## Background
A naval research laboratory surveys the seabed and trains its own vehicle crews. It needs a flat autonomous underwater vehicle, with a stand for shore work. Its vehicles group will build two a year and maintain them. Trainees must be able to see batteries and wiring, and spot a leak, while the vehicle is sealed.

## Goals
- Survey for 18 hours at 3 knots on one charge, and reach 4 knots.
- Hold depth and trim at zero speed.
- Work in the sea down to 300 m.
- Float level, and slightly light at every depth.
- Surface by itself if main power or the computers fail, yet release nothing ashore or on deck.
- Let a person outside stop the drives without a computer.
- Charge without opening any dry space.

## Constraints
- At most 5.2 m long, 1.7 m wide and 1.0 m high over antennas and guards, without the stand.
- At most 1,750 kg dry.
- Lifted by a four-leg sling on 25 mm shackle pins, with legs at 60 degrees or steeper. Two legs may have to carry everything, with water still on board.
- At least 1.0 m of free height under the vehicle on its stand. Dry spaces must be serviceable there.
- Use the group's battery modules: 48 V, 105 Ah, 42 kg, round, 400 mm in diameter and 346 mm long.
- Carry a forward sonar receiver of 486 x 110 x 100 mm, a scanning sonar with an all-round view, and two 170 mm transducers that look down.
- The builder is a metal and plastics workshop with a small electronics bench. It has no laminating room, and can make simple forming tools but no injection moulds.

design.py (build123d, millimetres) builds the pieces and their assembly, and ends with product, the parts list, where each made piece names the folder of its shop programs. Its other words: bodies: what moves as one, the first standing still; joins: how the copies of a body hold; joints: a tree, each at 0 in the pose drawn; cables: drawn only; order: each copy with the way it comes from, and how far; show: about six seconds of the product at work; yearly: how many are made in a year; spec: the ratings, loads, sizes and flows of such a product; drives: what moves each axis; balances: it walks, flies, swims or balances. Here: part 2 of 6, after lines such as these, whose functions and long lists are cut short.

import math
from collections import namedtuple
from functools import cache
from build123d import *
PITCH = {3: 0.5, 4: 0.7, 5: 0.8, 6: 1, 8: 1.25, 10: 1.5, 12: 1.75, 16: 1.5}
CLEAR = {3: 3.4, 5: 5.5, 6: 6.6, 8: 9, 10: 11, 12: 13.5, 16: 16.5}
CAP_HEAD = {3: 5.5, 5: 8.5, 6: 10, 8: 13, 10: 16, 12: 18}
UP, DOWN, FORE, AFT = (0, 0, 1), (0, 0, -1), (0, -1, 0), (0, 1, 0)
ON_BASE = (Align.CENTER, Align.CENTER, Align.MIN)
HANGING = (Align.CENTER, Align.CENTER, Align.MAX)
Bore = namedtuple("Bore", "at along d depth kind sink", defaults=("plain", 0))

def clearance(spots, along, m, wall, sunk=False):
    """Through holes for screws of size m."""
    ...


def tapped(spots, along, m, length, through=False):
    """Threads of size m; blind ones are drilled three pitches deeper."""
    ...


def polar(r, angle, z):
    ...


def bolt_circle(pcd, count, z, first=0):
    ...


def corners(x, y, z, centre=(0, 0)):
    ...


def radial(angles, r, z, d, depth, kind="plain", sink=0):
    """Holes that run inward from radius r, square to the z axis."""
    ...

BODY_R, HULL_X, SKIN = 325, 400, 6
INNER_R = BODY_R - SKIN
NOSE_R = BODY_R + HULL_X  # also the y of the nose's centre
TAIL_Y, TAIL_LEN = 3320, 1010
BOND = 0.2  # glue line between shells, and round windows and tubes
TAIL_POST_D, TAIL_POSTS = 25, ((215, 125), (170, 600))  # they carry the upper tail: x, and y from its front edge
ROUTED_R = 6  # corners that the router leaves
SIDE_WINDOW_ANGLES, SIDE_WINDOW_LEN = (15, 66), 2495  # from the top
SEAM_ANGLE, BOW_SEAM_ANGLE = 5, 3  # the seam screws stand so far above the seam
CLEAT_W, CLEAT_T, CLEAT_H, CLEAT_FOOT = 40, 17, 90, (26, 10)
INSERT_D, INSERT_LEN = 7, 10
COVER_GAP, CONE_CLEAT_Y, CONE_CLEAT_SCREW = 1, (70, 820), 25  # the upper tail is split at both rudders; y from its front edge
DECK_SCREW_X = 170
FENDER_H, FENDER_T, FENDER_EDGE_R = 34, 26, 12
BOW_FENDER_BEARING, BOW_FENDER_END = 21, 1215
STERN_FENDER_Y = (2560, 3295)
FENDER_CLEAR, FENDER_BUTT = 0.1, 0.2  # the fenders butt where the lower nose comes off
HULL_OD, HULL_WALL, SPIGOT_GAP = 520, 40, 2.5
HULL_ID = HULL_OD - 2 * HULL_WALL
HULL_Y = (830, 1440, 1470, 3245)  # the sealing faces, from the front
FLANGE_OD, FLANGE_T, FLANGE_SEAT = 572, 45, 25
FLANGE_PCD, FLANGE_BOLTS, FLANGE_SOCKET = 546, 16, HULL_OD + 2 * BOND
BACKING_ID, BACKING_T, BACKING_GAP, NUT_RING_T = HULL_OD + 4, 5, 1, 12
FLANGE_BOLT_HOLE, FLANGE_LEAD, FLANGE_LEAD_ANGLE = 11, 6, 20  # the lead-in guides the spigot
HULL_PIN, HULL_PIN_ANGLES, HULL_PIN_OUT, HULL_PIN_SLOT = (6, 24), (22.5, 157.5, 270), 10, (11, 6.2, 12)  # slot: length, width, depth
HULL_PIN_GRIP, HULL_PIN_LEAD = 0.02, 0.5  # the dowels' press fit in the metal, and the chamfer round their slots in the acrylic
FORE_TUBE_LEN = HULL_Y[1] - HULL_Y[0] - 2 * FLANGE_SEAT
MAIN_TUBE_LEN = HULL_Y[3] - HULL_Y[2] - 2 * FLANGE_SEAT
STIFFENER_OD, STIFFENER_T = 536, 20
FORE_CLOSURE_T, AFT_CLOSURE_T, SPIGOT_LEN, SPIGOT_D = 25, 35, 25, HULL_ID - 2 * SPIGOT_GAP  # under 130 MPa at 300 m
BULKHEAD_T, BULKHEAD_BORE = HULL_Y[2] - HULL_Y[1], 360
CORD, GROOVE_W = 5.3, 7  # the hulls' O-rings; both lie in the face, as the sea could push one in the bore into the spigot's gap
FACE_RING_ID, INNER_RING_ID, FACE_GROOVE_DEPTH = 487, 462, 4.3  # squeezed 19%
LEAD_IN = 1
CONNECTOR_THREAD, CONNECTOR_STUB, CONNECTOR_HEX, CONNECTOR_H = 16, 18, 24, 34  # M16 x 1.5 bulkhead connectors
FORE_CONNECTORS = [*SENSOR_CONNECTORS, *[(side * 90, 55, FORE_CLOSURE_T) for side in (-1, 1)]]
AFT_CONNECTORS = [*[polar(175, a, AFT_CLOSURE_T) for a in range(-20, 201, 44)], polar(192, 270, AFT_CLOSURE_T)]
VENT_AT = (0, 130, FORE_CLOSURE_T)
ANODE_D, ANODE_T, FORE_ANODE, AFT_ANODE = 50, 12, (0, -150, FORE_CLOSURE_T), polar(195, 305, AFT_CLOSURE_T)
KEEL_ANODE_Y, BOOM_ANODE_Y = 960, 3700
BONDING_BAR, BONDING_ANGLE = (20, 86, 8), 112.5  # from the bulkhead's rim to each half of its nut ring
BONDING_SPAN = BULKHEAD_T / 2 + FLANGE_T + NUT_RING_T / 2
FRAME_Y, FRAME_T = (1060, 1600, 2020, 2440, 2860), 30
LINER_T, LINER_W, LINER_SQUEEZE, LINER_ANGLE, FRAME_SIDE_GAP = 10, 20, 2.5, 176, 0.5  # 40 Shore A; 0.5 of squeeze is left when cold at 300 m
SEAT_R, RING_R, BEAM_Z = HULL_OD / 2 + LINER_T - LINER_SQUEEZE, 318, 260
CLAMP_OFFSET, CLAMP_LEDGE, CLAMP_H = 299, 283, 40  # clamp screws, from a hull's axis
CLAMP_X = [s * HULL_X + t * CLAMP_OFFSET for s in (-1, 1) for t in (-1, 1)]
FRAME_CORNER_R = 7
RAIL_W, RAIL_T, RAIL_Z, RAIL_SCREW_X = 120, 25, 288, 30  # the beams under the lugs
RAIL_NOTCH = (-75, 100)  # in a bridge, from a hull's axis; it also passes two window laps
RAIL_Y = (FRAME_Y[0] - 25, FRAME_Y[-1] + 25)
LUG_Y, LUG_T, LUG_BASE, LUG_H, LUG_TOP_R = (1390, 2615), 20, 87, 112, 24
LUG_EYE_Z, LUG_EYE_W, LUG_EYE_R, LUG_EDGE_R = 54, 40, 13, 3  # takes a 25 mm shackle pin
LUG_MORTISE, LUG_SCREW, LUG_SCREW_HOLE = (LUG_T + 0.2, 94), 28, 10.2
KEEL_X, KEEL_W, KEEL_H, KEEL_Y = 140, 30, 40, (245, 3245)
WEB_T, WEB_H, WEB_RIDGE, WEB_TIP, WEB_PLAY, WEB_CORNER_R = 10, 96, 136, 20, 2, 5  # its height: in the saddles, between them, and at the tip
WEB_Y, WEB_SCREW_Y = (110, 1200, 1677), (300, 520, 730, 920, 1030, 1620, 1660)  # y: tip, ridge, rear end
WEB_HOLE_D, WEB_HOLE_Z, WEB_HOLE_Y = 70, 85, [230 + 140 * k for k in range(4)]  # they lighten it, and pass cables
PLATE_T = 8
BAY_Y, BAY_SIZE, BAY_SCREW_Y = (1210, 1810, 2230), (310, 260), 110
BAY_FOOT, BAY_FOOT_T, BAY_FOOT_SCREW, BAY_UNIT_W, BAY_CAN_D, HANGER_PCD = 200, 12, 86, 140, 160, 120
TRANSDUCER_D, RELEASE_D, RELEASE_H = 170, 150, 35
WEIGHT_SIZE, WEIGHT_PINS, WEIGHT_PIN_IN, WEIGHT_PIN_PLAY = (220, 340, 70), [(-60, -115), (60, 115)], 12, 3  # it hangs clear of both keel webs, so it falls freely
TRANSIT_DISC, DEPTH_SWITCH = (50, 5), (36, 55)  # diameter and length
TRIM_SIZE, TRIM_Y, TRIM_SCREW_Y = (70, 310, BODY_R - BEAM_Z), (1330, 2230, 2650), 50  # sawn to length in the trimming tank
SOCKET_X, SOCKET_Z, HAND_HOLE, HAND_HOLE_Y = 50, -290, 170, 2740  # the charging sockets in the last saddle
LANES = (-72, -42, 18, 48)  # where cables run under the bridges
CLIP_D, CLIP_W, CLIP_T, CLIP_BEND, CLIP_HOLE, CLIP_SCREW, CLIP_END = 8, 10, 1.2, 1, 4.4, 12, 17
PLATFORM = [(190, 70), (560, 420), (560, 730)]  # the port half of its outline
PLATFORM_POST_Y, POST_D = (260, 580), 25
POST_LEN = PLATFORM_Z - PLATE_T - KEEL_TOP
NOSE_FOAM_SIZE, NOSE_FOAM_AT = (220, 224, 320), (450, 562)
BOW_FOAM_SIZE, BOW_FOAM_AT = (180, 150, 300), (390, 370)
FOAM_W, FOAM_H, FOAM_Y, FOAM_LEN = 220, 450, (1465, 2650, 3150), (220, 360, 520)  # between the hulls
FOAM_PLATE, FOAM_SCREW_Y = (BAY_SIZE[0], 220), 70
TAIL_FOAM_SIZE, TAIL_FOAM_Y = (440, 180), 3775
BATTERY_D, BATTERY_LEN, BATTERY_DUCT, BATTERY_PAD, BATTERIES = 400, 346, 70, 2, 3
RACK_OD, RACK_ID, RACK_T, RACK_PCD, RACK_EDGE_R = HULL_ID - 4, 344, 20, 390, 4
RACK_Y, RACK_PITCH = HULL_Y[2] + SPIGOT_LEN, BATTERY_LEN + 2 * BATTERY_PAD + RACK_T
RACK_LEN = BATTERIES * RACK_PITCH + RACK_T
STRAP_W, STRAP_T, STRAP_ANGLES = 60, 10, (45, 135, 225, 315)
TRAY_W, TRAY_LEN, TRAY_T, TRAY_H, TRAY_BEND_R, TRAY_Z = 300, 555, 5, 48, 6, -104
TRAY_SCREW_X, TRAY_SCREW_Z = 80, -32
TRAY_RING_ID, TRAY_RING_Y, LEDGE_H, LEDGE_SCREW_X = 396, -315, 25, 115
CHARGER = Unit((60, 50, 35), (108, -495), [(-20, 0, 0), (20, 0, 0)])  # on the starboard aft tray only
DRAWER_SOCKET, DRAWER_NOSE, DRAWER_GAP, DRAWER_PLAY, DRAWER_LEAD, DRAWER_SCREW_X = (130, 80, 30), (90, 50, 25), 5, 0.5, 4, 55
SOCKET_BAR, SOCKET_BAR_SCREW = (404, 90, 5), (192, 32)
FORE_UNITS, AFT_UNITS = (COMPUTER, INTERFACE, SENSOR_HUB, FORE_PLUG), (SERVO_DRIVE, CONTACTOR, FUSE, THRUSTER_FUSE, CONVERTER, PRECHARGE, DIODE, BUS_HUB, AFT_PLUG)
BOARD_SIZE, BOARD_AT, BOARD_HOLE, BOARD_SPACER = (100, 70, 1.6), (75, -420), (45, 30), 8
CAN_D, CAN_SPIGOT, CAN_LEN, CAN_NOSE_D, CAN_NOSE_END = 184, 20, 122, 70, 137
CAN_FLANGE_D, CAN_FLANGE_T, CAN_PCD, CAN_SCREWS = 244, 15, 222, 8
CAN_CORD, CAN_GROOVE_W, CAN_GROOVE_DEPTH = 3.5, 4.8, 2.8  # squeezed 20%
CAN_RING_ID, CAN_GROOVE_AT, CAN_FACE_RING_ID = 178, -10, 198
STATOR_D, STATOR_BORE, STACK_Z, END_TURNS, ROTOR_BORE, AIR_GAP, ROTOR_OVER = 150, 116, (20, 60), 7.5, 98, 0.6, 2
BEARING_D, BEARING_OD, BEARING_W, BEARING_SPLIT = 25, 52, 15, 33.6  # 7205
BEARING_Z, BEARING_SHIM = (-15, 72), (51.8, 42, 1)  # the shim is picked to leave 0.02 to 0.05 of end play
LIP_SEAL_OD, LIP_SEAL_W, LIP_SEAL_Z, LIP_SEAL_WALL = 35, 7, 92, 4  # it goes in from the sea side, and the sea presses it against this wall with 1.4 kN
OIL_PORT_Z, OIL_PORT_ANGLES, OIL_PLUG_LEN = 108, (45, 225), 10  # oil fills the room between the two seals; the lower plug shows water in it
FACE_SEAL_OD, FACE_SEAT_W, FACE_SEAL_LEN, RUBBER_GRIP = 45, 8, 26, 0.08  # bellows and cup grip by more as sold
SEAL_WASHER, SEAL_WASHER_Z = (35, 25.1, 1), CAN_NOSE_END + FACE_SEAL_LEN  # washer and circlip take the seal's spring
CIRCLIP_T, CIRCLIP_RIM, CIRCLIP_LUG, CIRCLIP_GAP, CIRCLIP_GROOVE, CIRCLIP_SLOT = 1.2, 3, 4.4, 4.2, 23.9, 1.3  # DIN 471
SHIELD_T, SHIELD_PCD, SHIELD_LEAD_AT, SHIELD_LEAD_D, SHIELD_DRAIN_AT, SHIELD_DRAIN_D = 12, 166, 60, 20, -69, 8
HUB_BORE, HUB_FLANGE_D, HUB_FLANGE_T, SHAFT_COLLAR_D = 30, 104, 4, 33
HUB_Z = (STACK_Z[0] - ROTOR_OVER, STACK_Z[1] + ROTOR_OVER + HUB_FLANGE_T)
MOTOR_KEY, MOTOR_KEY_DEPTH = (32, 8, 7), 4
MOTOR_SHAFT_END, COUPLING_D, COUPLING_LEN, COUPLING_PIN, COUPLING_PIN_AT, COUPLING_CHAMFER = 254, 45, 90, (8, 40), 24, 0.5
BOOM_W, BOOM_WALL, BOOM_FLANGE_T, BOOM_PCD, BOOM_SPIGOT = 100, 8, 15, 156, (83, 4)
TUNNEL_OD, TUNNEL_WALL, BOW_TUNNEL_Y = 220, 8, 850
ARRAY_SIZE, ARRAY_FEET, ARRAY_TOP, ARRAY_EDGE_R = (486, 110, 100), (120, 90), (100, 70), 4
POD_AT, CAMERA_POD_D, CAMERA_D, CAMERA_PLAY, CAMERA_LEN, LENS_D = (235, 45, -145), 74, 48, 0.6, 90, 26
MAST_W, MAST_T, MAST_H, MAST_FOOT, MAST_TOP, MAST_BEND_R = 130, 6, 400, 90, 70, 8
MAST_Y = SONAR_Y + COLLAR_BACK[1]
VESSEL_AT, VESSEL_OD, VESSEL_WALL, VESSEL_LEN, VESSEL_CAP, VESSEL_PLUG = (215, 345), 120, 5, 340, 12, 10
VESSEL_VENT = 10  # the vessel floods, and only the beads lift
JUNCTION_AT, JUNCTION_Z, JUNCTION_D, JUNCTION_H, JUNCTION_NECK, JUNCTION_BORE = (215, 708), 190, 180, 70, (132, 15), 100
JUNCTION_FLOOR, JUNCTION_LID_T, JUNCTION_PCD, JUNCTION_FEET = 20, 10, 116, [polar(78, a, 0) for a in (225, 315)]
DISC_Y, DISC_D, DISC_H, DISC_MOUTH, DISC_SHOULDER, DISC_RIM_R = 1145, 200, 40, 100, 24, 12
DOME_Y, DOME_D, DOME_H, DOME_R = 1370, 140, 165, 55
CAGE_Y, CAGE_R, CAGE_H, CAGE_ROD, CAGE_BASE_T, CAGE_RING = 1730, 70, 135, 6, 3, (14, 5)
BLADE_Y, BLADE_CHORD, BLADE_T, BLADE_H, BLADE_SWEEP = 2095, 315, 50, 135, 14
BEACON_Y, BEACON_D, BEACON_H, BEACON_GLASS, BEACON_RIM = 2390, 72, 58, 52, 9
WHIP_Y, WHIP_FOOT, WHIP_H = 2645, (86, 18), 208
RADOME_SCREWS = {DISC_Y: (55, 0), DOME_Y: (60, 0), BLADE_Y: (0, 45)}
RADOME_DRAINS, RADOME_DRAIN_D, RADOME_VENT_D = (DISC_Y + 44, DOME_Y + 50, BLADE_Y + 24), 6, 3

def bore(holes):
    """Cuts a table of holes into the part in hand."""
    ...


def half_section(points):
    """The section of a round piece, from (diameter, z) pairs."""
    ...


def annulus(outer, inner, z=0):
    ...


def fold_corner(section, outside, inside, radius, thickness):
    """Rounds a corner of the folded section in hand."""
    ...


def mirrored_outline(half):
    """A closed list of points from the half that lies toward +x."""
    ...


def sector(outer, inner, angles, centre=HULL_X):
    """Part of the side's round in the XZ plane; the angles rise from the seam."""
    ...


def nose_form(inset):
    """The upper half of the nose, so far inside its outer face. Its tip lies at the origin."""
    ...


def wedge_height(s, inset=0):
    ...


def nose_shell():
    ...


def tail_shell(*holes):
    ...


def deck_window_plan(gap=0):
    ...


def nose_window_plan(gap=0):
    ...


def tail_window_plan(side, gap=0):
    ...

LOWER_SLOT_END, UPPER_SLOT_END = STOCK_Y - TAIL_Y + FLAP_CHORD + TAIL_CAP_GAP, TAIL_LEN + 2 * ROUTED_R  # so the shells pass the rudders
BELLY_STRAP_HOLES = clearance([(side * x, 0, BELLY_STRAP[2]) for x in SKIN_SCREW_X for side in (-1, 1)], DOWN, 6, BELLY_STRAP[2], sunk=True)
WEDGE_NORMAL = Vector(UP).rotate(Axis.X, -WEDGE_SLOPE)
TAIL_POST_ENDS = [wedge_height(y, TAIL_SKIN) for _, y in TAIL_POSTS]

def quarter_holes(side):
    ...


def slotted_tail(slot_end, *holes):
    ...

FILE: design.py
@cache
def make_port_tail_quarter():
    """The cover outboard of a rudder. Three screws hold it, and it comes out sideways from under the guard."""
    with BuildPart() as quarter:
        add(slotted_tail(UPPER_SLOT_END))
        split(bisect_by=Plane.YZ.offset(HULL_X + COVER_GAP / 2))
        extrude(tail_window_plan(1), amount=BODY_R + 1, dir=UP, mode=Mode.SUBTRACT)
        bore(quarter_holes(1))
    return quarter.part


def make_starboard_tail_quarter():
    with BuildPart() as quarter:
        add(mirror(make_port_tail_quarter(), Plane.YZ, mode=Mode.PRIVATE))
    return quarter.part


def bevel_to_wedge(end):
    """Cuts both ends of the upright part in hand to the slope of the tail."""
    for side in (-1, 1):
        split(bisect_by=Plane((0, 0, side * end), z_dir=(0, WEDGE_NORMAL.Y, side * WEDGE_NORMAL.Z)), keep=Keep.BOTTOM)


def tail_post_holes(end):
    return [hole for side in (-1, 1) for hole in tapped([(0, 0, side * end)], (0, -WEDGE_NORMAL.Y, -side * WEDGE_NORMAL.Z), 6, 15)]


def tail_post(end):
    with BuildPart() as post:
        Cylinder(TAIL_POST_D / 2, 2 * BODY_R)
        bevel_to_wedge(end)
        bore(tail_post_holes(end))
    return post.part


def make_long_tail_post():
    return tail_post(TAIL_POST_ENDS[0])


def make_short_tail_post():
    return tail_post(TAIL_POST_ENDS[1])


DECK_UNITS = (DISC_Y, DOME_Y, CAGE_Y, BLADE_Y, BEACON_Y, WHIP_Y)
STEM_HOLES, TUNNEL_MOUTH = clearance([(0, y, 0) for y in DECK_UNITS], UP, 16, SKIN), TUNNEL_OD + 2
RADOME_HOLES = clearance([(side * x, y + side * dy, 0) for y, (x, dy) in RADOME_SCREWS.items() for side in (-1, 1)], UP, 5, SKIN)
DRAIN_HOLES = [Bore((0, y, 0), UP, RADOME_DRAIN_D, SKIN) for y in RADOME_DRAINS]
DECK_SCREW_HOLES = clearance([(side * DECK_SCREW_X, FRAME_Y[0], SKIN) for side in (-1, 1)], DOWN, 6, SKIN)


def make_deck_window():
    with BuildPart() as window:
        extrude(deck_window_plan(BOND), amount=SKIN)
        with Locations((0, BOW_TUNNEL_Y, SKIN)):
            Hole(TUNNEL_MOUTH / 2)
        bore(STEM_HOLES + RADOME_HOLES + DRAIN_HOLES + DECK_SCREW_HOLES)
    return window.part


SIDE_PANE_ANGLE = SIDE_WINDOW_ANGLES[1] - SIDE_WINDOW_ANGLES[0] - 2 * math.degrees(BOND / BODY_R)
SIDE_PANE_LEN = SIDE_WINDOW_LEN - 2 * BOND


def make_side_window():
    """About the hull's axis, with one long edge at the top."""
    with BuildPart() as window:
        extrude(sector(BODY_R, INNER_R, (90 - SIDE_PANE_ANGLE, 90), 0), amount=SIDE_PANE_LEN / 2, both=True)
    return window.part


def make_nose_window():
    with BuildPart() as window:
        add(nose_shell())
        extrude(nose_window_plan(BOND), amount=BODY_R + 1, mode=Mode.INTERSECT)
    return window.part


@cache
def make_port_tail_window():
    with BuildPart() as window:
        add(tail_shell())
        extrude(tail_window_plan(1, BOND), amount=BODY_R + 1, dir=UP, mode=Mode.INTERSECT)
    return window.part


def make_starboard_tail_window():
    with BuildPart() as window:
        add(mirror(make_port_tail_window(), Plane.YZ, mode=Mode.PRIVATE))
    return window.part


CLEAT_BACK = NOSE_R - SKIN - CLEAT_T
CLEAT_INSERT, BOW_CLEAT_INSERT = [Bore((HULL_X + INNER_R * cos, 0, INNER_R * sin), (-cos, 0, -sin), INSERT_D, CLEAT_T) for cos, sin, _ in (polar(1, SEAM_ANGLE, 0), polar(1, BOW_SEAM_ANGLE, 0))]


def cleat(round_nose, insert=CLEAT_INSERT):
    """Bonded inside the lower shell; the upper shell is screwed to it."""
    with BuildPart() as part:
        with BuildSketch(Plane.XZ):
            with Locations((HULL_X, 0)):
                Circle(INNER_R - BOND / 2)
        if round_nose:
            revolve(axis=Axis.Z)
        else:
            extrude(amount=CLEAT_W, both=True)
        with Locations((CLEAT_BACK, 0, 0)):
            Box(2 * CLEAT_T, CLEAT_W, CLEAT_H, align=(Align.MIN, Align.CENTER, Align.CENTER), mode=Mode.INTERSECT)
        bore([insert])
    return part.part


def make_side_cleat():
    return cleat(False)


def make_nose_cleat():
    return cleat(True)


CLEAT_FOOT_HOLES = clearance([(CLEAT_BACK - CLEAT_FOOT[0] / 2, 0, CLEAT_FOOT[1])], DOWN, 6, CLEAT_FOOT[1])


def make_bow_cleat():
    """Stands on the sonar array, where the lower shell is cut away."""
    with BuildPart() as part:
        add(cleat(True, BOW_CLEAT_INSERT))
        split(bisect_by=Plane.XY)
        with Locations((CLEAT_BACK, 0, 0)):
            Box(CLEAT_FOOT[0], CLEAT_W, CLEAT_FOOT[1], align=(Align.MAX, Align.CENTER, Align.MIN))
        bore(CLEAT_FOOT_HOLES)
    return part.part


def fender_section():
    """A D against the port seam."""
    with BuildSketch(Plane.XZ) as section:
        with Locations((NOSE_R + FENDER_CLEAR, 0)):
            Rectangle(FENDER_T, FENDER_H, align=(Align.MIN, Align.CENTER))
        fillet(section.vertices().group_by(Axis.X)[-1], FENDER_EDGE_R)
    return section.sketch


def make_bow_fender():
    """About the nose's centre."""
    with BuildPart() as fender:
        revolve(fender_section(), Axis((0, 0, 0), DOWN), 90 - BOW_FENDER_BEARING)
    return fender.part


def make_side_fender():
    with BuildPart() as fender:
        extrude(fender_section(), amount=BOW_FENDER_END - NOSE_R - FENDER_BUTT, dir=AFT)
    return fender.part


def make_stern_fender():
    with BuildPart() as fender:
        extrude(fender_section(), amount=STERN_FENDER_Y[1] - STERN_FENDER_Y[0], dir=AFT)
    return fender.part


CAMERA_INSERTS = [Bore((side * POD_AT[0], POD_AT[1] + 20, CAMERA_POD_D / 2 - POD_AT[2]), DOWN, INSERT_D, (CAMERA_POD_D - CAMERA_D) / 2) for side in (1, -1)]


@cache
def make_port_camera_pod():
    """Built with the lower nose, rim down. Its back follows the nose, and a set screw presses the camera against the top of its bore."""
    x, y, z = POD_AT
    with BuildPart() as pod:
        with BuildSketch(Plane.XZ.offset(-y)) as face:
            with Locations((-x, -z)):
                Circle(CAMERA_POD_D / 2)
        extrude(amount=-90)
        add(nose_form(-BOND / 2), mode=Mode.SUBTRACT)
        bore([Bore((-x, y, CAMERA_PLAY / 2 - z), AFT, CAMERA_D + CAMERA_PLAY, CAMERA_LEN), CAMERA_INSERTS[1]])
    return pod.part


def make_starboard_camera_pod():
    with BuildPart() as pod:
        add(mirror(make_port_camera_pod(), Plane.YZ, mode=Mode.PRIVATE))
    return pod.part


# ================================================================ frames
def frame_outline(bridge):
    """Half a frame: two hull seats under one cross beam. The upper half has ledges for the clamp screws and notches for the lift rails."""
    with BuildSketch() as outline:
        SlotCenterToCenter(2 * (HULL_X - FRAME_SIDE_GAP), 2 * INNER_R)
        with BuildSketch(mode=Mode.PRIVATE) as bay:
            Rectangle(2 * HULL_X, 2 * BEAM_Z)
            with Locations((-HULL_X, 0), (HULL_X, 0)):
                Circle(RING_R, mode=Mode.SUBTRACT)
            if bridge:
                with Locations((0, CLAMP_H)):
                    Rectangle(2 * (HULL_X - CLAMP_LEDGE), BEAM_Z - CLAMP_H, align=(Align.CENTER, Align.MIN))
            fillet([v for v in bay.vertices() if v.Y > BEAM_Z - 1 or abs(v.X) > HULL_X - CLAMP_LEDGE - 1 and abs(v.Y - CLAMP_H) < 1], FRAME_CORNER_R)
        add(bay.sketch, mode=Mode.SUBTRACT)
        with Locations((-HULL_X, 0), (HULL_X, 0)):
            Circle(SEAT_R, mode=Mode.SUBTRACT)
        if bridge:
            with Locations(*[(side * (HULL_X + CLAMP_LEDGE + 50), CLAMP_H + 100) for side in (-1, 1)]):
                RectangleRounded(100, 200, FRAME_CORNER_R, mode=Mode.SUBTRACT)
            with Locations(*[(side * (HULL_X + sum(RAIL_NOTCH) / 2), RAIL_Z + 50) for side in (-1, 1)]):
                RectangleRounded(RAIL_NOTCH[1] - RAIL_NOTCH[0], 100, FRAME_CORNER_R, mode=Mode.SUBTRACT)
        Rectangle(2 * NOSE_R, BODY_R, align=(Align.CENTER, Align.MIN), mode=Mode.INTERSECT)
    return outline.sketch


BRIDGE_ACCESS = [Bore((x, INNER_R, 0), FORE, 18, INNER_R - BEAM_Z) for x in CLAMP_X[1:3]]
BRIDGE_CLAMP = clearance([(x, CLAMP_H, 0) for x in CLAMP_X], FORE, 10, CLAMP_H)
BRIDGE_CLIPS = tapped([(x + CLIP_SCREW, BEAM_Z, 0) for x in LANES], AFT, 4, 11)
BRIDGE_RAILS = tapped([(s * HULL_X + t * RAIL_SCREW_X, RAIL_Z, 0) for s in (-1, 1) for t in (-1, 1)], FORE, 10, RAIL_Z - SEAT_R + 3, through=True)
BRIDGE_HOLES = BRIDGE_ACCESS + BRIDGE_CLAMP + BRIDGE_CLIPS + BRIDGE_RAILS + tapped([(side * DECK_SCREW_X, INNER_R, 0) for side in (-1, 1)], FORE, 6, 15)
SADDLE_KEEL = clearance([(side * KEEL_X, INNER_R, 0) for side in (-1, 1)], FORE, 8, INNER_R - BEAM_Z, sunk=True)
SADDLE_SOCKETS = tapped([(side * SOCKET_X, -SOCKET_Z, FRAME_T / 2) for side in (-1, 1)], DOWN, CONNECTOR_THREAD, FRAME_T, through=True)
SADDLE_HOLES = SADDLE_KEEL + SADDLE_SOCKETS + tapped([(x, 0, 0) for x in CLAMP_X], AFT, 10, 24) + tapped([(hole.at[0], INNER_R, 0) for hole in BELLY_STRAP_HOLES], FORE, 6, 15)


def make_bridge():
    with BuildPart() as bridge:
        extrude(frame_outline(True), amount=FRAME_T / 2, both=True)
        bore(BRIDGE_HOLES)
    return bridge.part


def make_saddle():
    with BuildPart() as saddle:
        extrude(frame_outline(False), amount=FRAME_T / 2, both=True)
        bore(SADDLE_HOLES)
    return saddle.part


def make_liner():
    """Rubber between seat and hull, drawn at its free thickness."""
    with BuildPart() as liner:
        extrude(sector(SEAT_R, SEAT_R - LINER_T, (90 - LINER_ANGLE / 2, 90 + LINER_ANGLE / 2), 0), amount=LINER_W / 2, both=True)
    return liner.part


RAIL_FRAME_HOLES = clearance([(side * RAIL_SCREW_X, y, RAIL_T) for y in FRAME_Y for side in (-1, 1)], DOWN, 10, RAIL_T, sunk=True)
RAIL_LUG_HOLES = [[Bore((side * RAIL_W / 2, y + way * LUG_SCREW, RAIL_T / 2), (-side, 0, 0), LUG_SCREW_HOLE, (RAIL_W - LUG_T) / 2) for y in LUG_Y for way in (-1, 1)]
                  for side in (-1, 1)]  # from starboard, and from port
RAIL_PEG_HOLE = Bore((0, HULL_Y[1] + BULKHEAD_T / 2, RAIL_T), DOWN, CAP_HEAD[12] + 0.5, RAIL_T)  # a screw's head in it keeps the hull from sliding and turning
RAIL_HOLES = [*RAIL_FRAME_HOLES, *RAIL_LUG_HOLES[0], *RAIL_LUG_HOLES[1], RAIL_PEG_HOLE]


def lug_mortises():
    with BuildSketch() as plan:
        with Locations(*[(0, y) for y in LUG_Y]):
            RectangleRounded(*LUG_MORTISE, ROUTED_R)
    return plan.sketch


def make_lift_rail():
    with BuildPart() as rail:
        with Locations((0, sum(RAIL_Y) / 2, 0)):
            Box(RAIL_W, RAIL_Y[1] - RAIL_Y[0], RAIL_T, align=ON_BASE)
        extrude(lug_mortises(), amount=RAIL_T, mode=Mode.SUBTRACT)
        bore(RAIL_HOLES)
    return rail.part


def arch(base, height, top_r):
    """Two straight flanks from a flat base, tangent to a round top."""
    reach = math.hypot(base / 2, height - top_r)
    lean = math.degrees(math.acos(top_r / reach) - math.atan2(height - top_r, base / 2))
    with BuildSketch() as shape:
        with BuildLine():
            top = CenterArc((0, height - top_r), top_r, lean, 180 - 2 * lean)
            Polyline(top @ 1, (-base / 2, 0), (base / 2, 0), top @ 0)
        make_face()
    return shape.sketch


def lug_outline():
    with BuildSketch() as outline:
        add(arch(LUG_BASE, LUG_H, LUG_TOP_R))
        with BuildSketch(mode=Mode.PRIVATE) as eye:
            add(arch(LUG_EYE_W, LUG_H - LUG_EYE_Z - LUG_TOP_R + LUG_EYE_R, LUG_EYE_R))
            fillet(eye.vertices().group_by(Axis.Y)[0], 5)
        with Locations((0, LUG_EYE_Z)):
            add(eye.sketch, mode=Mode.SUBTRACT)
    return outline.sketch


LUG_HOLES = [Bore((side * LUG_SCREW, RAIL_T / 2, LUG_T), DOWN, LUG_SCREW_HOLE, LUG_T) for side in (-1, 1)]


def make_lug():
    with BuildPart() as lug:
        extrude(lug_outline(), amount=LUG_T)
        fillet([edge for face in lug.faces().filter_by(Plane.XY) for edge in face.outer_wire().edges() if edge.center().Y > 1], LUG_EDGE_R)
        bore(LUG_HOLES)
    return lug.part


KEEL_DECK_Y = [*PLATFORM_POST_Y, *[y + side * reach for ys, reach in ((BAY_Y, BAY_SCREW_Y), (FOAM_Y, FOAM_SCREW_Y)) for y in ys for side in (-1, 1)]]
KEEL_BELLY_Y = [*FRAME_Y, *[y + side * TRIM_SCREW_Y for y in TRIM_Y for side in (-1, 1)]]
KEEL_ANODE = [tapped([(side * KEEL_W / 2, KEEL_ANODE_Y, KEEL_H / 2)], (-side, 0, 0), 8, KEEL_W, through=True) for side in (-1, 1)]  # one thread, from either side
KEEL_WEB_SEATS = tapped([(KEEL_W / 2, y, KEEL_H / 2) for y in WEB_SCREW_Y], (-1, 0, 0), 10, KEEL_W, through=True)
KEEL_HOLES = tapped([(0, y, 0) for y in KEEL_BELLY_Y], UP, 8, 24) + tapped([(0, y, KEEL_H) for y in KEEL_DECK_Y], DOWN, 8, 24) + KEEL_ANODE[1] + KEEL_WEB_SEATS


def make_keel_bar():
    with BuildPart() as bar:
        with Locations((0, sum(KEEL_Y) / 2, 0)):
            Box(KEEL_W, KEEL_Y[1] - KEEL_Y[0], KEEL_H, align=ON_BASE)
        bore(KEEL_HOLES)
    return bar.part


WEB_SCREW_HOLES = [clearance([(y, KEEL_H / 2, side * WEB_T / 2) for y in WEB_SCREW_Y], (0, 0, -side), 10, WEB_T) for side in (1, -1)]  # from port, and from starboard


def keel_web_outline():
    """x runs aft, and y up from the keel bar's underside. The platform lies on its front; its rear straddles the first bay plate and foam plate."""
    (tip, ridge, end), top = WEB_Y, KEEL_H + POST_LEN
    first, last = BAY_Y[0] - BAY_SIZE[1] / 2 - WEB_PLAY, FOAM_Y[0] + FOAM_PLATE[1] / 2 + WEB_PLAY
    back = [(end, WEB_H), (FRAME_Y[1] - FRAME_T, WEB_H), (ridge, WEB_RIDGE), (FRAME_Y[0] + FRAME_T, WEB_H), (FRAME_Y[0] - FRAME_T, WEB_H)]
    with BuildSketch() as outline:
        Polygon((KEEL_Y[0], 0), (end, 0), *back, (PLATFORM[-1][1], top), (tip, top), (tip, top - WEB_TIP), align=None)
        with Locations(((first + last) / 2, 0)):
            RectangleRounded(last - first, 2 * (KEEL_H + PLATE_T + WEB_PLAY), WEB_CORNER_R, mode=Mode.SUBTRACT)
        with Locations(*[(y, WEB_HOLE_Z) for y in WEB_HOLE_Y]):
            Circle(WEB_HOLE_D / 2, mode=Mode.SUBTRACT)
        with Locations(*[hole.at[:2] for hole in WEB_SCREW_HOLES[0]]):
            Circle(CLEAR[10] / 2, mode=Mode.SUBTRACT)
    return outline.sketch


def make_keel_web():
    with BuildPart() as web:
        extrude(keel_web_outline(), amount=WEB_T / 2, both=True)
    return web.part


BAY_KEEL_HOLES, FOAM_KEEL_HOLES = [clearance(corners(KEEL_X, reach, PLATE_T), DOWN, 8, PLATE_T) for reach in (BAY_SCREW_Y, FOAM_SCREW_Y)]
BAY_HANGER_HOLES = clearance(bolt_circle(HANGER_PCD, 3, PLATE_T), DOWN, 6, PLATE_T, sunk=True)
BAY_PIN_HOLES = clearance([(x, y, PLATE_T) for x, y in WEIGHT_PINS], DOWN, 8, PLATE_T)
BAY_DRILLED = BAY_HANGER_HOLES + BAY_PIN_HOLES + tapped(corners(BAY_FOOT_SCREW, BAY_FOOT_SCREW, PLATE_T), DOWN, 6, PLATE_T, through=True)


def bay_plate_outline(size=BAY_SIZE, holes=BAY_KEEL_HOLES):
    with BuildSketch() as outline:
        RectangleRounded(*size, 10)
        with Locations(*[hole.at[:2] for hole in holes]):
            Circle(CLEAR[8] / 2, mode=Mode.SUBTRACT)
    return outline.sketch


def make_bay_plate():
    with BuildPart() as plate:
        extrude(bay_plate_outline(), amount=PLATE_T)
        bore(BAY_DRILLED)
    return plate.part


def make_foam_plate():
    with BuildPart() as plate:
        extrude(bay_plate_outline(FOAM_PLATE, FOAM_KEEL_HOLES), amount=PLATE_T)
    return plate.part


MAST_FEET = [(side * 40, MAST_FOOT - 25) for side in (-1, 1)]
VESSEL_FEET = [(side * 30, 0, 0) for side in (-1, 1)]
PLATFORM_POST_HOLES = clearance([(side * KEEL_X, y, 0) for y in PLATFORM_POST_Y for side in (-1, 1)], DOWN, 8, PLATE_T)
PLATFORM_ARRAY_HOLES = clearance([(side * ARRAY_FEET[0], ARRAY_FEET[1], -PLATE_T) for side in (-1, 1)], UP, 8, PLATE_T)
PLATFORM_JUNCTION_HOLES = clearance([(JUNCTION_AT[0] + x, JUNCTION_AT[1] + y, -PLATE_T) for x, y, _ in JUNCTION_FEET], UP, 8, PLATE_T)
PLATFORM_VESSEL_HOLES = clearance([(VESSEL_AT[0] + x, VESSEL_AT[1], -PLATE_T) for x, _, _ in VESSEL_FEET], UP, 6, PLATE_T)
PLATFORM_DRAIN = [Bore((*VESSEL_AT, 0), DOWN, VESSEL_VENT + 4, PLATE_T)]
PLATFORM_MAST_HOLES = tapped([(x, MAST_Y + y, 0) for x, y in MAST_FEET], DOWN, 8, PLATE_T, through=True)


def platform_outline():
    with BuildSketch() as outline:
        Polygon(*mirrored_outline(PLATFORM), align=None)
        fillet(outline.vertices(), 20)
        with Locations((0, 590)):
            RectangleRounded(190, 170, 30, mode=Mode.SUBTRACT)
        with Locations((0, 210)):
            RectangleRounded(170, 110, 30, mode=Mode.SUBTRACT)
        for hole in PLATFORM_POST_HOLES + PLATFORM_ARRAY_HOLES + PLATFORM_JUNCTION_HOLES + PLATFORM_VESSEL_HOLES + PLATFORM_DRAIN:
            with Locations(hole.at[:2]):
                Circle(hole.d / 2, mode=Mode.SUBTRACT)
    return outline.sketch


def make_platform():
    with BuildPart() as platform:
        extrude(platform_outline(), amount=PLATE_T, dir=DOWN)
        bore(PLATFORM_MAST_HOLES)
    return platform.part


def tube(outer, wall, length):
    with BuildPart() as part:
        extrude(annulus(outer, outer - 2 * wall), amount=length)
    return part.part


def block(size, holes=()):
    with BuildPart() as part:
        Box(*size, align=ON_BASE)
        bore(holes)
    return part.part


POST_WALL = 5


def make_platform_post():
    return tube(POST_D, POST_WALL, POST_LEN)


WEIGHT_HOLES = [Bore((x, y, WEIGHT_SIZE[2]), DOWN, POST_D + WEIGHT_PIN_PLAY, WEIGHT_SIZE[2]) for x, y in WEIGHT_PINS]
WEIGHT_PIN_LEN = RELEASE_H + WEIGHT_PIN_IN
WEIGHT_PIN_HOLES = tapped([(0, 0, 0)], DOWN, 8, 14) + tapped([(0, 0, -WEIGHT_PIN_LEN)], UP, 8, 19)
TRIM_HOLES = clearance([(0, side * TRIM_SCREW_Y, 0) for side in (-1, 1)], UP, 8, TRIM_SIZE[2], sunk=True)


def make_drop_weight():
    return block(WEIGHT_SIZE, WEIGHT_HOLES)


def make_weight_pin():
    """Keeps the drop weight from sliding off its magnet; it enters too little to jam."""
    with BuildPart() as pin:
        Cylinder(POST_D / 2, WEIGHT_PIN_LEN, align=HANGING)
        bore(WEIGHT_PIN_HOLES)
    return pin.part


def make_transit_disc():
    """Ashore and on deck, two of these screw the drop weight to its pins. They come off before a dive."""
    return make_ring(TRANSIT_DISC[0], CLEAR[8], TRANSIT_DISC[1])


def make_trim_weight():
    return block(TRIM_SIZE, TRIM_HOLES)


def make_nose_foam():
    return block(NOSE_FOAM_SIZE)


def make_bow_foam():
    return block(BOW_FOAM_SIZE)


def make_middle_foam():
    return block((FOAM_W, FOAM_LEN[0], FOAM_H))


def make_bay_foam():
    return block((FOAM_W, FOAM_LEN[1], FOAM_H))


def make_stern_foam():
    return block((FOAM_W, FOAM_LEN[2], FOAM_H))


TAIL_FOAM_END = wedge_height(TAIL_FOAM_Y - TAIL_Y, SKIN + BOND / 2)


def make_tail_foam():
    with BuildPart() as foam:
        Box(*TAIL_FOAM_SIZE, 2 * BODY_R)
        bevel_to_wedge(TAIL_FOAM_END)
    return foam.part


# ================================================================ pressure hulls: z = 0 is a sealing face
def make_fore_tube():
    return tube(HULL_OD, HULL_WALL, FORE_TUBE_LEN)


def make_main_tube():
    return tube(HULL_OD, HULL_WALL, MAIN_TUBE_LEN)


def make_stiffener():
    with BuildPart() as ring:
        extrude(annulus(STIFFENER_OD, FLANGE_SOCKET), amount=STIFFENER_T)
    return ring.part


def flange_circle(z):
    return bolt_circle(FLANGE_PCD, FLANGE_BOLTS, z, 180 / FLANGE_BOLTS)


def pin_circle(z):
    return [polar(FLANGE_PCD / 2, angle, z) for angle in HULL_PIN_ANGLES]


def pin_slots():
    with BuildSketch() as slots:
        for spot, angle in zip(pin_circle(0), HULL_PIN_ANGLES):
            with Locations(spot):
                SlotOverall(*HULL_PIN_SLOT[:2], rotation=angle)
    return slots.sketch


FLANGE_HOLES = [Bore(at, DOWN, FLANGE_BOLT_HOLE, FLANGE_T) for at in flange_circle(FLANGE_T)]
FLANGE_MOUTH = HULL_ID + 2 * FLANGE_LEAD * math.tan(math.radians(FLANGE_LEAD_ANGLE))


def make_hull_flange():
    """The tube is cemented into its socket and bears on the shoulder. Three pins in radial slots centre the flange and let it shrink;
    the same slots clock both flanges of a tube in the cementing jig."""
    with BuildPart() as flange:
        revolve(half_section([(FLANGE_MOUTH, 0), (FLANGE_OD, 0), (FLANGE_OD, FLANGE_T), (FLANGE_SOCKET, FLANGE_T), (FLANGE_SOCKET, FLANGE_SEAT), (HULL_ID, FLANGE_SEAT), (HULL_ID, FLANGE_LEAD)]), Axis.Z)
        extrude(pin_slots(), amount=HULL_PIN_SLOT[2], dir=UP, mode=Mode.SUBTRACT)
        chamfer(flange.edges(Select.LAST).group_by(Axis.Z)[0], HULL_PIN_LEAD)
        bore(FLANGE_HOLES)
    return flange.part


def half_ring(thickness, holes=()):
    with BuildPart() as ring:
        extrude(annulus(FLANGE_OD, BACKING_ID), amount=thickness)
        split(bisect_by=Plane.ZX.offset(BACKING_GAP / 2))
        bore(holes)
    return ring.part


def make_backing_ring():
    """Half a ring, which spreads the force of the bolts' heads over an acrylic flange."""
    return half_ring(BACKING_T, clearance(flange_circle(BACKING_T)[:FLANGE_BOLTS // 2], DOWN, 8, BACKING_T))


NUT_RING_HOLES = tapped(flange_circle(NUT_RING_T)[:FLANGE_BOLTS // 2], DOWN, 8, NUT_RING_T, through=True) + radial([BONDING_ANGLE], FLANGE_OD / 2, NUT_RING_T / 2, 6, 13, "blind")


def make_nut_ring():
    """Half a ring with the bolts' threads, so that no spanner works beside the tube."""
    return half_ring(NUT_RING_T, NUT_RING_HOLES)


BONDING_HOLES = clearance([(0, side * BONDING_SPAN / 2, BONDING_BAR[2]) for side in (-1, 1)], DOWN, 6, BONDING_BAR[2])
BONDING_ANODE = tapped([(0, 0, BONDING_BAR[2])], DOWN, 8, BONDING_BAR[2], through=True)


def make_bonding_bar():
    """Bare metal, screwed into bare threads: it ties bulkhead, nut ring and bolts to the middle joint's anode. Two washers keep it off the acrylic."""
    return block(BONDING_BAR, BONDING_HOLES + BONDING_ANODE)


INNER_GROOVE, FACE_GROOVE = [(ring + CORD - GROOVE_W, ring + CORD + GROOVE_W) for ring in (INNER_RING_ID, FACE_RING_ID)]

SEALING_SIDE = [(SPIGOT_D - 2 * LEAD_IN, -SPIGOT_LEN), (SPIGOT_D, LEAD_IN - SPIGOT_LEN), (SPIGOT_D, 0),
                (INNER_GROOVE[0], 0), (INNER_GROOVE[0], FACE_GROOVE_DEPTH), (INNER_GROOVE[1], FACE_GROOVE_DEPTH), (INNER_GROOVE[1], 0),
                (FACE_GROOVE[0], 0), (FACE_GROOVE[0], FACE_GROOVE_DEPTH), (FACE_GROOVE[1], FACE_GROOVE_DEPTH), (FACE_GROOVE[1], 0), (FLANGE_OD, 0)]
PORT_THREAD_LEN = 22
FORE_PORTS = tapped([*FORE_CONNECTORS, VENT_AT], DOWN, CONNECTOR_THREAD, PORT_THREAD_LEN)
AFT_PORTS = tapped(AFT_CONNECTORS, DOWN, CONNECTOR_THREAD, PORT_THREAD_LEN)
TRAY_SEATS = tapped([(side * TRAY_SCREW_X, TRAY_Z + TRAY_SCREW_Z, -SPIGOT_LEN) for side in (-1, 1)], UP, 8, 18)
CAN_SEATS = tapped(bolt_circle(CAN_PCD, CAN_SCREWS, AFT_CLOSURE_T, 180 / CAN_SCREWS), DOWN, 8, 18)
RACK_SEATS = tapped(bolt_circle(RACK_PCD, 4, BULKHEAD_T + SPIGOT_LEN), DOWN, 8, 18)
CAN_FACE_GROOVE = (CAN_FACE_RING_ID + CAN_CORD - CAN_GROOVE_W, CAN_FACE_RING_ID + CAN_CORD + CAN_GROOVE_W)


def rim_holes(thickness):
    """For the bolts, and then for the pins; all lie outside the seals."""
    return clearance(flange_circle(thickness), DOWN, 8, thickness) + [Bore(at, DOWN, HULL_PIN[0] - HULL_PIN_GRIP, thickness, "ream") for at in pin_circle(thickness)]


def closure_holes(thickness, ports, anode):
    """The connectors' tap drill runs right through a closure, for their leads; all other holes inside the seals are blind."""
    wire_ways = [Bore(port.at, DOWN, CONNECTOR_THREAD - PITCH[CONNECTOR_THREAD], thickness + SPIGOT_LEN) for port in ports]
    return rim_holes(thickness) + wire_ways + ports + TRAY_SEATS + anode


FORE_ANODE_SEAT, AFT_ANODE_SEAT = [tapped([spot], DOWN, 8, 12) for spot in (FORE_ANODE, AFT_ANODE)]
FORE_CLOSURE_HOLES = closure_holes(FORE_CLOSURE_T, FORE_PORTS, FORE_ANODE_SEAT)
AFT_CLOSURE_HOLES = closure_holes(AFT_CLOSURE_T, AFT_PORTS, AFT_ANODE_SEAT) + CAN_SEATS
PEG_SEAT = radial([90], FLANGE_OD / 2, BULKHEAD_T / 2, 12, 19, "blind")
BONDING_SEATS = radial([BONDING_ANGLE, BONDING_ANGLE + 180], FLANGE_OD / 2, BULKHEAD_T / 2, 6, 13, "blind")
BULKHEAD_HOLES = rim_holes(BULKHEAD_T) + RACK_SEATS + PEG_SEAT + BONDING_SEATS + tapped(corners(*SOCKET_BAR_SCREW, -SPIGOT_LEN), UP, 6, 14)


def make_fore_closure():
    with BuildPart() as closure:
        revolve(half_section([(0, -SPIGOT_LEN), *SEALING_SIDE, (FLANGE_OD, FORE_CLOSURE_T), (0, FORE_CLOSURE_T)]), Axis.Z)
        bore(FORE_CLOSURE_HOLES)
    return closure.part


def make_aft_closure():
    with BuildPart() as closure:
        revolve(half_section([(CAN_D, -SPIGOT_LEN), *SEALING_SIDE, (FLANGE_OD, AFT_CLOSURE_T), (CAN_D + 2 * LEAD_IN, AFT_CLOSURE_T), (CAN_D, AFT_CLOSURE_T - LEAD_IN)]), Axis.Z)
        extrude(annulus(*CAN_FACE_GROOVE[::-1], AFT_CLOSURE_T), amount=-CAN_GROOVE_DEPTH, mode=Mode.SUBTRACT)
        bore(AFT_CLOSURE_HOLES)
    return closure.part


def make_bulkhead():
    """Joins the two sections of a hull and carries the battery rack."""
    far_side = [(d, BULKHEAD_T - z) for d, z in reversed(SEALING_SIDE)]
    with BuildPart() as bulkhead:
        revolve(half_section([(BULKHEAD_BORE, -SPIGOT_LEN), *SEALING_SIDE, *far_side, (BULKHEAD_BORE, BULKHEAD_T + SPIGOT_LEN)]), Axis.Z)
        bore(BULKHEAD_HOLES)
    return bulkhead.part


def ring_frame(outline, holes):
    """Its rim is rounded, so that it can't score the tube."""
    with BuildPart() as ring:
        extrude(outline, amount=RACK_T)
        fillet([edge for face in ring.faces().filter_by(Plane.XY) for edge in face.outer_wire().edges()], RACK_EDGE_R)
        bore(holes)
    return ring.part


def rack_ring_outline():
    with BuildSketch() as outline:
        Circle(RACK_OD / 2)
        with PolarLocations(BATTERY_D / 2, len(STRAP_ANGLES), STRAP_ANGLES[0]):
            Rectangle(RACK_OD - BATTERY_D, STRAP_W + 2 * ROUTED_R, align=(Align.MIN, Align.CENTER), mode=Mode.SUBTRACT)
        fillet([v for v in outline.vertices() if abs(v.Y) > 1], ROUTED_R)
        Circle(RACK_ID / 2, mode=Mode.SUBTRACT)
    return outline.sketch


RACK_RING_SCREWS = clearance(bolt_circle(RACK_PCD, 4, RACK_T), DOWN, 8, RACK_T, sunk=True)
RACK_RING_HOLES = RACK_RING_SCREWS + radial(STRAP_ANGLES, BATTERY_D / 2, RACK_T / 2, 8, 18, "blind") + tapped(corners(*SOCKET_BAR_SCREW, RACK_T), DOWN, 6, RACK_T, through=True)


def make_rack_ring():
    return ring_frame(rack_ring_outline(), RACK_RING_HOLES)


SOCKET_BAR_HOLES = clearance(corners(*SOCKET_BAR_SCREW, SOCKET_BAR[2]), DOWN, 6, SOCKET_BAR[2])
DRAWER_HOLES = clearance([(side * DRAWER_SCREW_X, 0, 0) for side in (-1, 1)], UP, 6, SOCKET_BAR[2])


def make_socket_bar():
    """Carries a drawer socket across an end of the batteries' duct."""
    with BuildPart() as bar:
        with BuildSketch():
            RectangleRounded(*SOCKET_BAR[:2], ROUTED_R)
            Circle(BATTERY_DUCT / 2, mode=Mode.SUBTRACT)
        extrude(amount=SOCKET_BAR[2])
        bore(SOCKET_BAR_HOLES + DRAWER_HOLES)
    return bar.part


def make_battery_pad():
    with BuildPart() as pad:
        extrude(annulus(BATTERY_D - 2, RACK_ID), amount=BATTERY_PAD)
    return pad.part


STRAP_HOLES = clearance([(STRAP_T, 0, (RACK_T + k * RACK_PITCH) / 2) for k in range(2 * BATTERIES + 1)], (-1, 0, 0), 8, STRAP_T, sunk=True)


def make_rack_strap():
    with BuildPart() as strap:
        Box(STRAP_T, STRAP_W, RACK_LEN, align=(Align.MIN, Align.CENTER, Align.MIN))
        bore(STRAP_HOLES)
    return strap.part


def unit_holes(units):
    return clearance([(unit.at[0] + x, unit.at[1] + y, -TRAY_T) for unit in units for x, y, _ in unit.feet], UP, 6, TRAY_T)


TRAY_MOUNT_HOLES = clearance([(side * TRAY_SCREW_X, -TRAY_T, TRAY_SCREW_Z) for side in (-1, 1)], AFT, 8, TRAY_T)
TRAY_RING_SCREWS = clearance([(side * LEDGE_SCREW_X, TRAY_RING_Y, 0) for side in (-1, 1)], DOWN, 6, TRAY_T)
FORE_TRAY_HOLES = unit_holes(FORE_UNITS)
AFT_TRAY_HOLES, CHARGER_HOLES = unit_holes(AFT_UNITS), unit_holes([CHARGER])
BOARD_SEATS = tapped(corners(*BOARD_HOLE, 0, BOARD_AT), DOWN, 3, TRAY_T, through=True)
TRAY_RING_HOLES = tapped([(side * LEDGE_SCREW_X, TRAY_Z - TRAY_T, RACK_T / 2) for side in (-1, 1)], FORE, 6, 14)


def tray_ring_outline():
    with BuildSketch() as outline:
        add(annulus(RACK_OD, TRAY_RING_ID))
        with Locations((0, TRAY_Z - TRAY_T)):
            Rectangle(TRAY_RING_ID, LEDGE_H, align=(Align.CENTER, Align.MAX))
        Circle(RACK_OD / 2, mode=Mode.INTERSECT)
        fillet([v for v in outline.vertices() if v.Y < TRAY_Z and math.hypot(v.X, v.Y) < TRAY_RING_ID / 2 + 1], ROUTED_R)
    return outline.sketch


def make_tray_ring():
    """The ring frame of an electronics bay; its ledge carries the tray."""
    return ring_frame(tray_ring_outline(), TRAY_RING_HOLES)


def tray(holes):
    """Its flange is screwed to a closure, and leads heat into it."""
    with BuildPart() as part:
        with BuildSketch(Plane.YZ) as section:
            Polygon((0, 0), (-TRAY_LEN, 0), (-TRAY_LEN, -TRAY_T), (-TRAY_T, -TRAY_T), (-TRAY_T, -TRAY_H), (0, -TRAY_H), align=None)
            fold_corner(section, (0, 0), (-TRAY_T, -TRAY_T), TRAY_BEND_R, TRAY_T)
        extrude(amount=TRAY_W / 2, both=True)
        bore(TRAY_MOUNT_HOLES + TRAY_RING_SCREWS + holes)
    return part.part


def make_fore_tray():
    return tray(FORE_TRAY_HOLES)


def make_aft_tray():
    return tray(AFT_TRAY_HOLES + CHARGER_HOLES + BOARD_SEATS)


def make_supervisor_board():
    with BuildPart() as board:
        Box(*BOARD_SIZE, align=ON_BASE)
        with Locations(*corners(*BOARD_HOLE, BOARD_SIZE[2])):
            Hole(1.6)
    return board.part


# ================================================================ propulsion
CAN_SPIGOT_D, STATOR_SEAT_D, HOUSING_D = CAN_D - 0.1, STATOR_D + 0.06, BEARING_OD - 0.02  # N7 round the bearings
CAN_OUTSIDE = [(CAN_SPIGOT_D - 2, -CAN_SPIGOT), (CAN_SPIGOT_D, 1 - CAN_SPIGOT), (CAN_SPIGOT_D, 0), (CAN_FLANGE_D - 2, 0), (CAN_FLANGE_D, 1), (CAN_FLANGE_D, CAN_FLANGE_T),
               (CAN_D, CAN_FLANGE_T), (CAN_D, CAN_LEN - 1), (CAN_D - 2, CAN_LEN), (CAN_NOSE_D, CAN_LEN), (CAN_NOSE_D, CAN_NOSE_END - 1), (CAN_NOSE_D - 2, CAN_NOSE_END)]
CAN_THROAT, OIL_ROOM_D = BEARING_D + 1, LIP_SEAL_OD + 1
CAN_INSIDE = [(STATOR_SEAT_D + 2, -CAN_SPIGOT), (STATOR_SEAT_D, 1 - CAN_SPIGOT), (STATOR_SEAT_D, STACK_Z[1]), (STATOR_D - 4, STACK_Z[1]), (STATOR_D - 4, BEARING_Z[1]),
              (BEARING_OD + 1, BEARING_Z[1]), (HOUSING_D, BEARING_Z[1] + 0.5), (HOUSING_D, BEARING_Z[1] + BEARING_W), (BEARING_OD - 7, BEARING_Z[1] + BEARING_W),
              (BEARING_OD - 7, LIP_SEAL_Z - LIP_SEAL_WALL), (CAN_THROAT, LIP_SEAL_Z - LIP_SEAL_WALL)]
CAN_MOUTH = [(FACE_SEAL_OD + 1, CAN_NOSE_END), (FACE_SEAL_OD, CAN_NOSE_END - 0.5), (FACE_SEAL_OD, CAN_NOSE_END - FACE_SEAT_W), (OIL_ROOM_D, CAN_NOSE_END - FACE_SEAT_W),
             (OIL_ROOM_D, LIP_SEAL_Z + LIP_SEAL_W + 1.5), (LIP_SEAL_OD, LIP_SEAL_Z + LIP_SEAL_W), (LIP_SEAL_OD, LIP_SEAL_Z), (CAN_THROAT, LIP_SEAL_Z)]
CAN_FLANGE_HOLES = clearance(bolt_circle(CAN_PCD, CAN_SCREWS, CAN_FLANGE_T, 180 / CAN_SCREWS), DOWN, 8, CAN_FLANGE_T)
OIL_WAYS = radial(OIL_PORT_ANGLES, CAN_D / 2, OIL_PORT_Z, CONNECTOR_THREAD - PITCH[CONNECTOR_THREAD], (CAN_D - OIL_ROOM_D) / 2 + 2)
OIL_PORTS = radial(OIL_PORT_ANGLES, CAN_D / 2, OIL_PORT_Z, CONNECTOR_THREAD, OIL_PLUG_LEN + 4, "blind")
CAN_HOLES = CAN_FLANGE_HOLES + OIL_WAYS + OIL_PORTS + tapped(bolt_circle(BOOM_PCD, 4, CAN_LEN), DOWN, 10, 20) + tapped(bolt_circle(SHIELD_PCD, 4, -CAN_SPIGOT, 45), UP, 6, 16)


def make_motor_can():
    """Part of the pressure hull; the sea cools the stator through it."""
    with BuildPart() as can:
        revolve(half_section([*CAN_OUTSIDE, *CAN_MOUTH, *reversed(CAN_INSIDE)]), Axis.Z)
        extrude(annulus(CAN_D, CAN_D - 2 * CAN_GROOVE_DEPTH, CAN_GROOVE_AT), amount=CAN_GROOVE_W / 2, both=True, mode=Mode.SUBTRACT)
        bore(CAN_HOLES)
    return can.part


SHIELD_Z, SHIELD_OD, SHIELD_BORE = -CAN_SPIGOT - SHIELD_T, CAN_D - 2, BEARING_OD - 7
SHIELD_OUTSIDE = [(CAN_NOSE_D - 2, 0), (CAN_NOSE_D, -1), (CAN_NOSE_D, BEARING_Z[0]), (STATOR_D - 1, BEARING_Z[0]), (STATOR_D, BEARING_Z[0] - 0.5), (STATOR_D, -CAN_SPIGOT), (SHIELD_OD, -CAN_SPIGOT), (SHIELD_OD, SHIELD_Z)]
SHIM_Z = BEARING_Z[0] - BEARING_SHIM[2]
SHIELD_INSIDE = [(BEARING_OD + 1, 0), (HOUSING_D, -0.5), (HOUSING_D, SHIM_Z), (SHIELD_BORE, SHIM_Z), (SHIELD_BORE, SHIELD_Z)]
SHIELD_SCREW_HOLES = clearance(bolt_circle(SHIELD_PCD, 4, SHIELD_Z, 45), UP, 6, SHIELD_T)
SHIELD_HOLES = SHIELD_SCREW_HOLES + [Bore((0, y, SHIELD_Z), UP, d, BEARING_Z[0] - SHIELD_Z) for y, d in ((SHIELD_LEAD_AT, SHIELD_LEAD_D), (SHIELD_DRAIN_AT, SHIELD_DRAIN_D))]


def make_end_shield():
    """Its drain lies over the leak probe."""
    with BuildPart() as shield:
        revolve(half_section([*SHIELD_OUTSIDE, *reversed(SHIELD_INSIDE)]), Axis.Z)
        bore(SHIELD_HOLES)
    return shield.part


SEAT_D, SHRINK_D, SLIP_D = BEARING_D + 0.01, HUB_BORE + 0.06, BEARING_D - 0.03  # k5 under the bearings; the hub is shrunk on; f7 elsewhere
MOTOR_SHAFT_FORE = [(SEAT_D - 1, BEARING_Z[0]), (SEAT_D, BEARING_Z[0] + 0.5), (SEAT_D, 0), (HUB_BORE - 1, 0), (SHRINK_D, 1), (SHRINK_D, HUB_Z[1]), (SHAFT_COLLAR_D, HUB_Z[1]), (SHAFT_COLLAR_D, BEARING_Z[1])]
MOTOR_SHAFT_AFT = [(SLIP_D - 2.5, MOTOR_SHAFT_END), (SLIP_D, MOTOR_SHAFT_END - 3), (SLIP_D, BEARING_Z[1] + BEARING_W + 1), (SEAT_D, BEARING_Z[1] + BEARING_W), (SEAT_D, BEARING_Z[1]), (SHAFT_COLLAR_D, BEARING_Z[1])]
MOTOR_KEY_Z = sum(STACK_Z) / 2
MOTOR_SHAFT_HOLES = radial([90], BEARING_D / 2, MOTOR_SHAFT_END + 1 - COUPLING_PIN_AT, COUPLING_PIN[0], BEARING_D)
CIRCLIP_Z = SEAL_WASHER_Z + SEAL_WASHER[2]


def keyseat(radius, z, key, depth):
    """Cuts a closed keyway into the +x side of the shaft in hand."""
    with Locations(Plane((radius - depth, 0, z), x_dir=UP, z_dir=(1, 0, 0))):
        add(make_key(key), mode=Mode.SUBTRACT)


def make_motor_shaft():
    with BuildPart() as shaft:
        revolve(half_section([(0, BEARING_Z[0]), *MOTOR_SHAFT_FORE[:-1], *reversed(MOTOR_SHAFT_AFT), (0, MOTOR_SHAFT_END)]), Axis.Z)
        extrude(annulus(BEARING_D + 1, CIRCLIP_GROOVE, CIRCLIP_Z + CIRCLIP_T), amount=-CIRCLIP_SLOT, mode=Mode.SUBTRACT)
        keyseat(HUB_BORE / 2, MOTOR_KEY_Z, MOTOR_KEY, MOTOR_KEY_DEPTH)
        bore(MOTOR_SHAFT_HOLES)
    return shaft.part


HUB_D, HUB_KEYWAY, HUB_KEYWAY_W = ROTOR_BORE - 0.04, HUB_BORE / 2 + 3.3, MOTOR_KEY[1] + 0.04
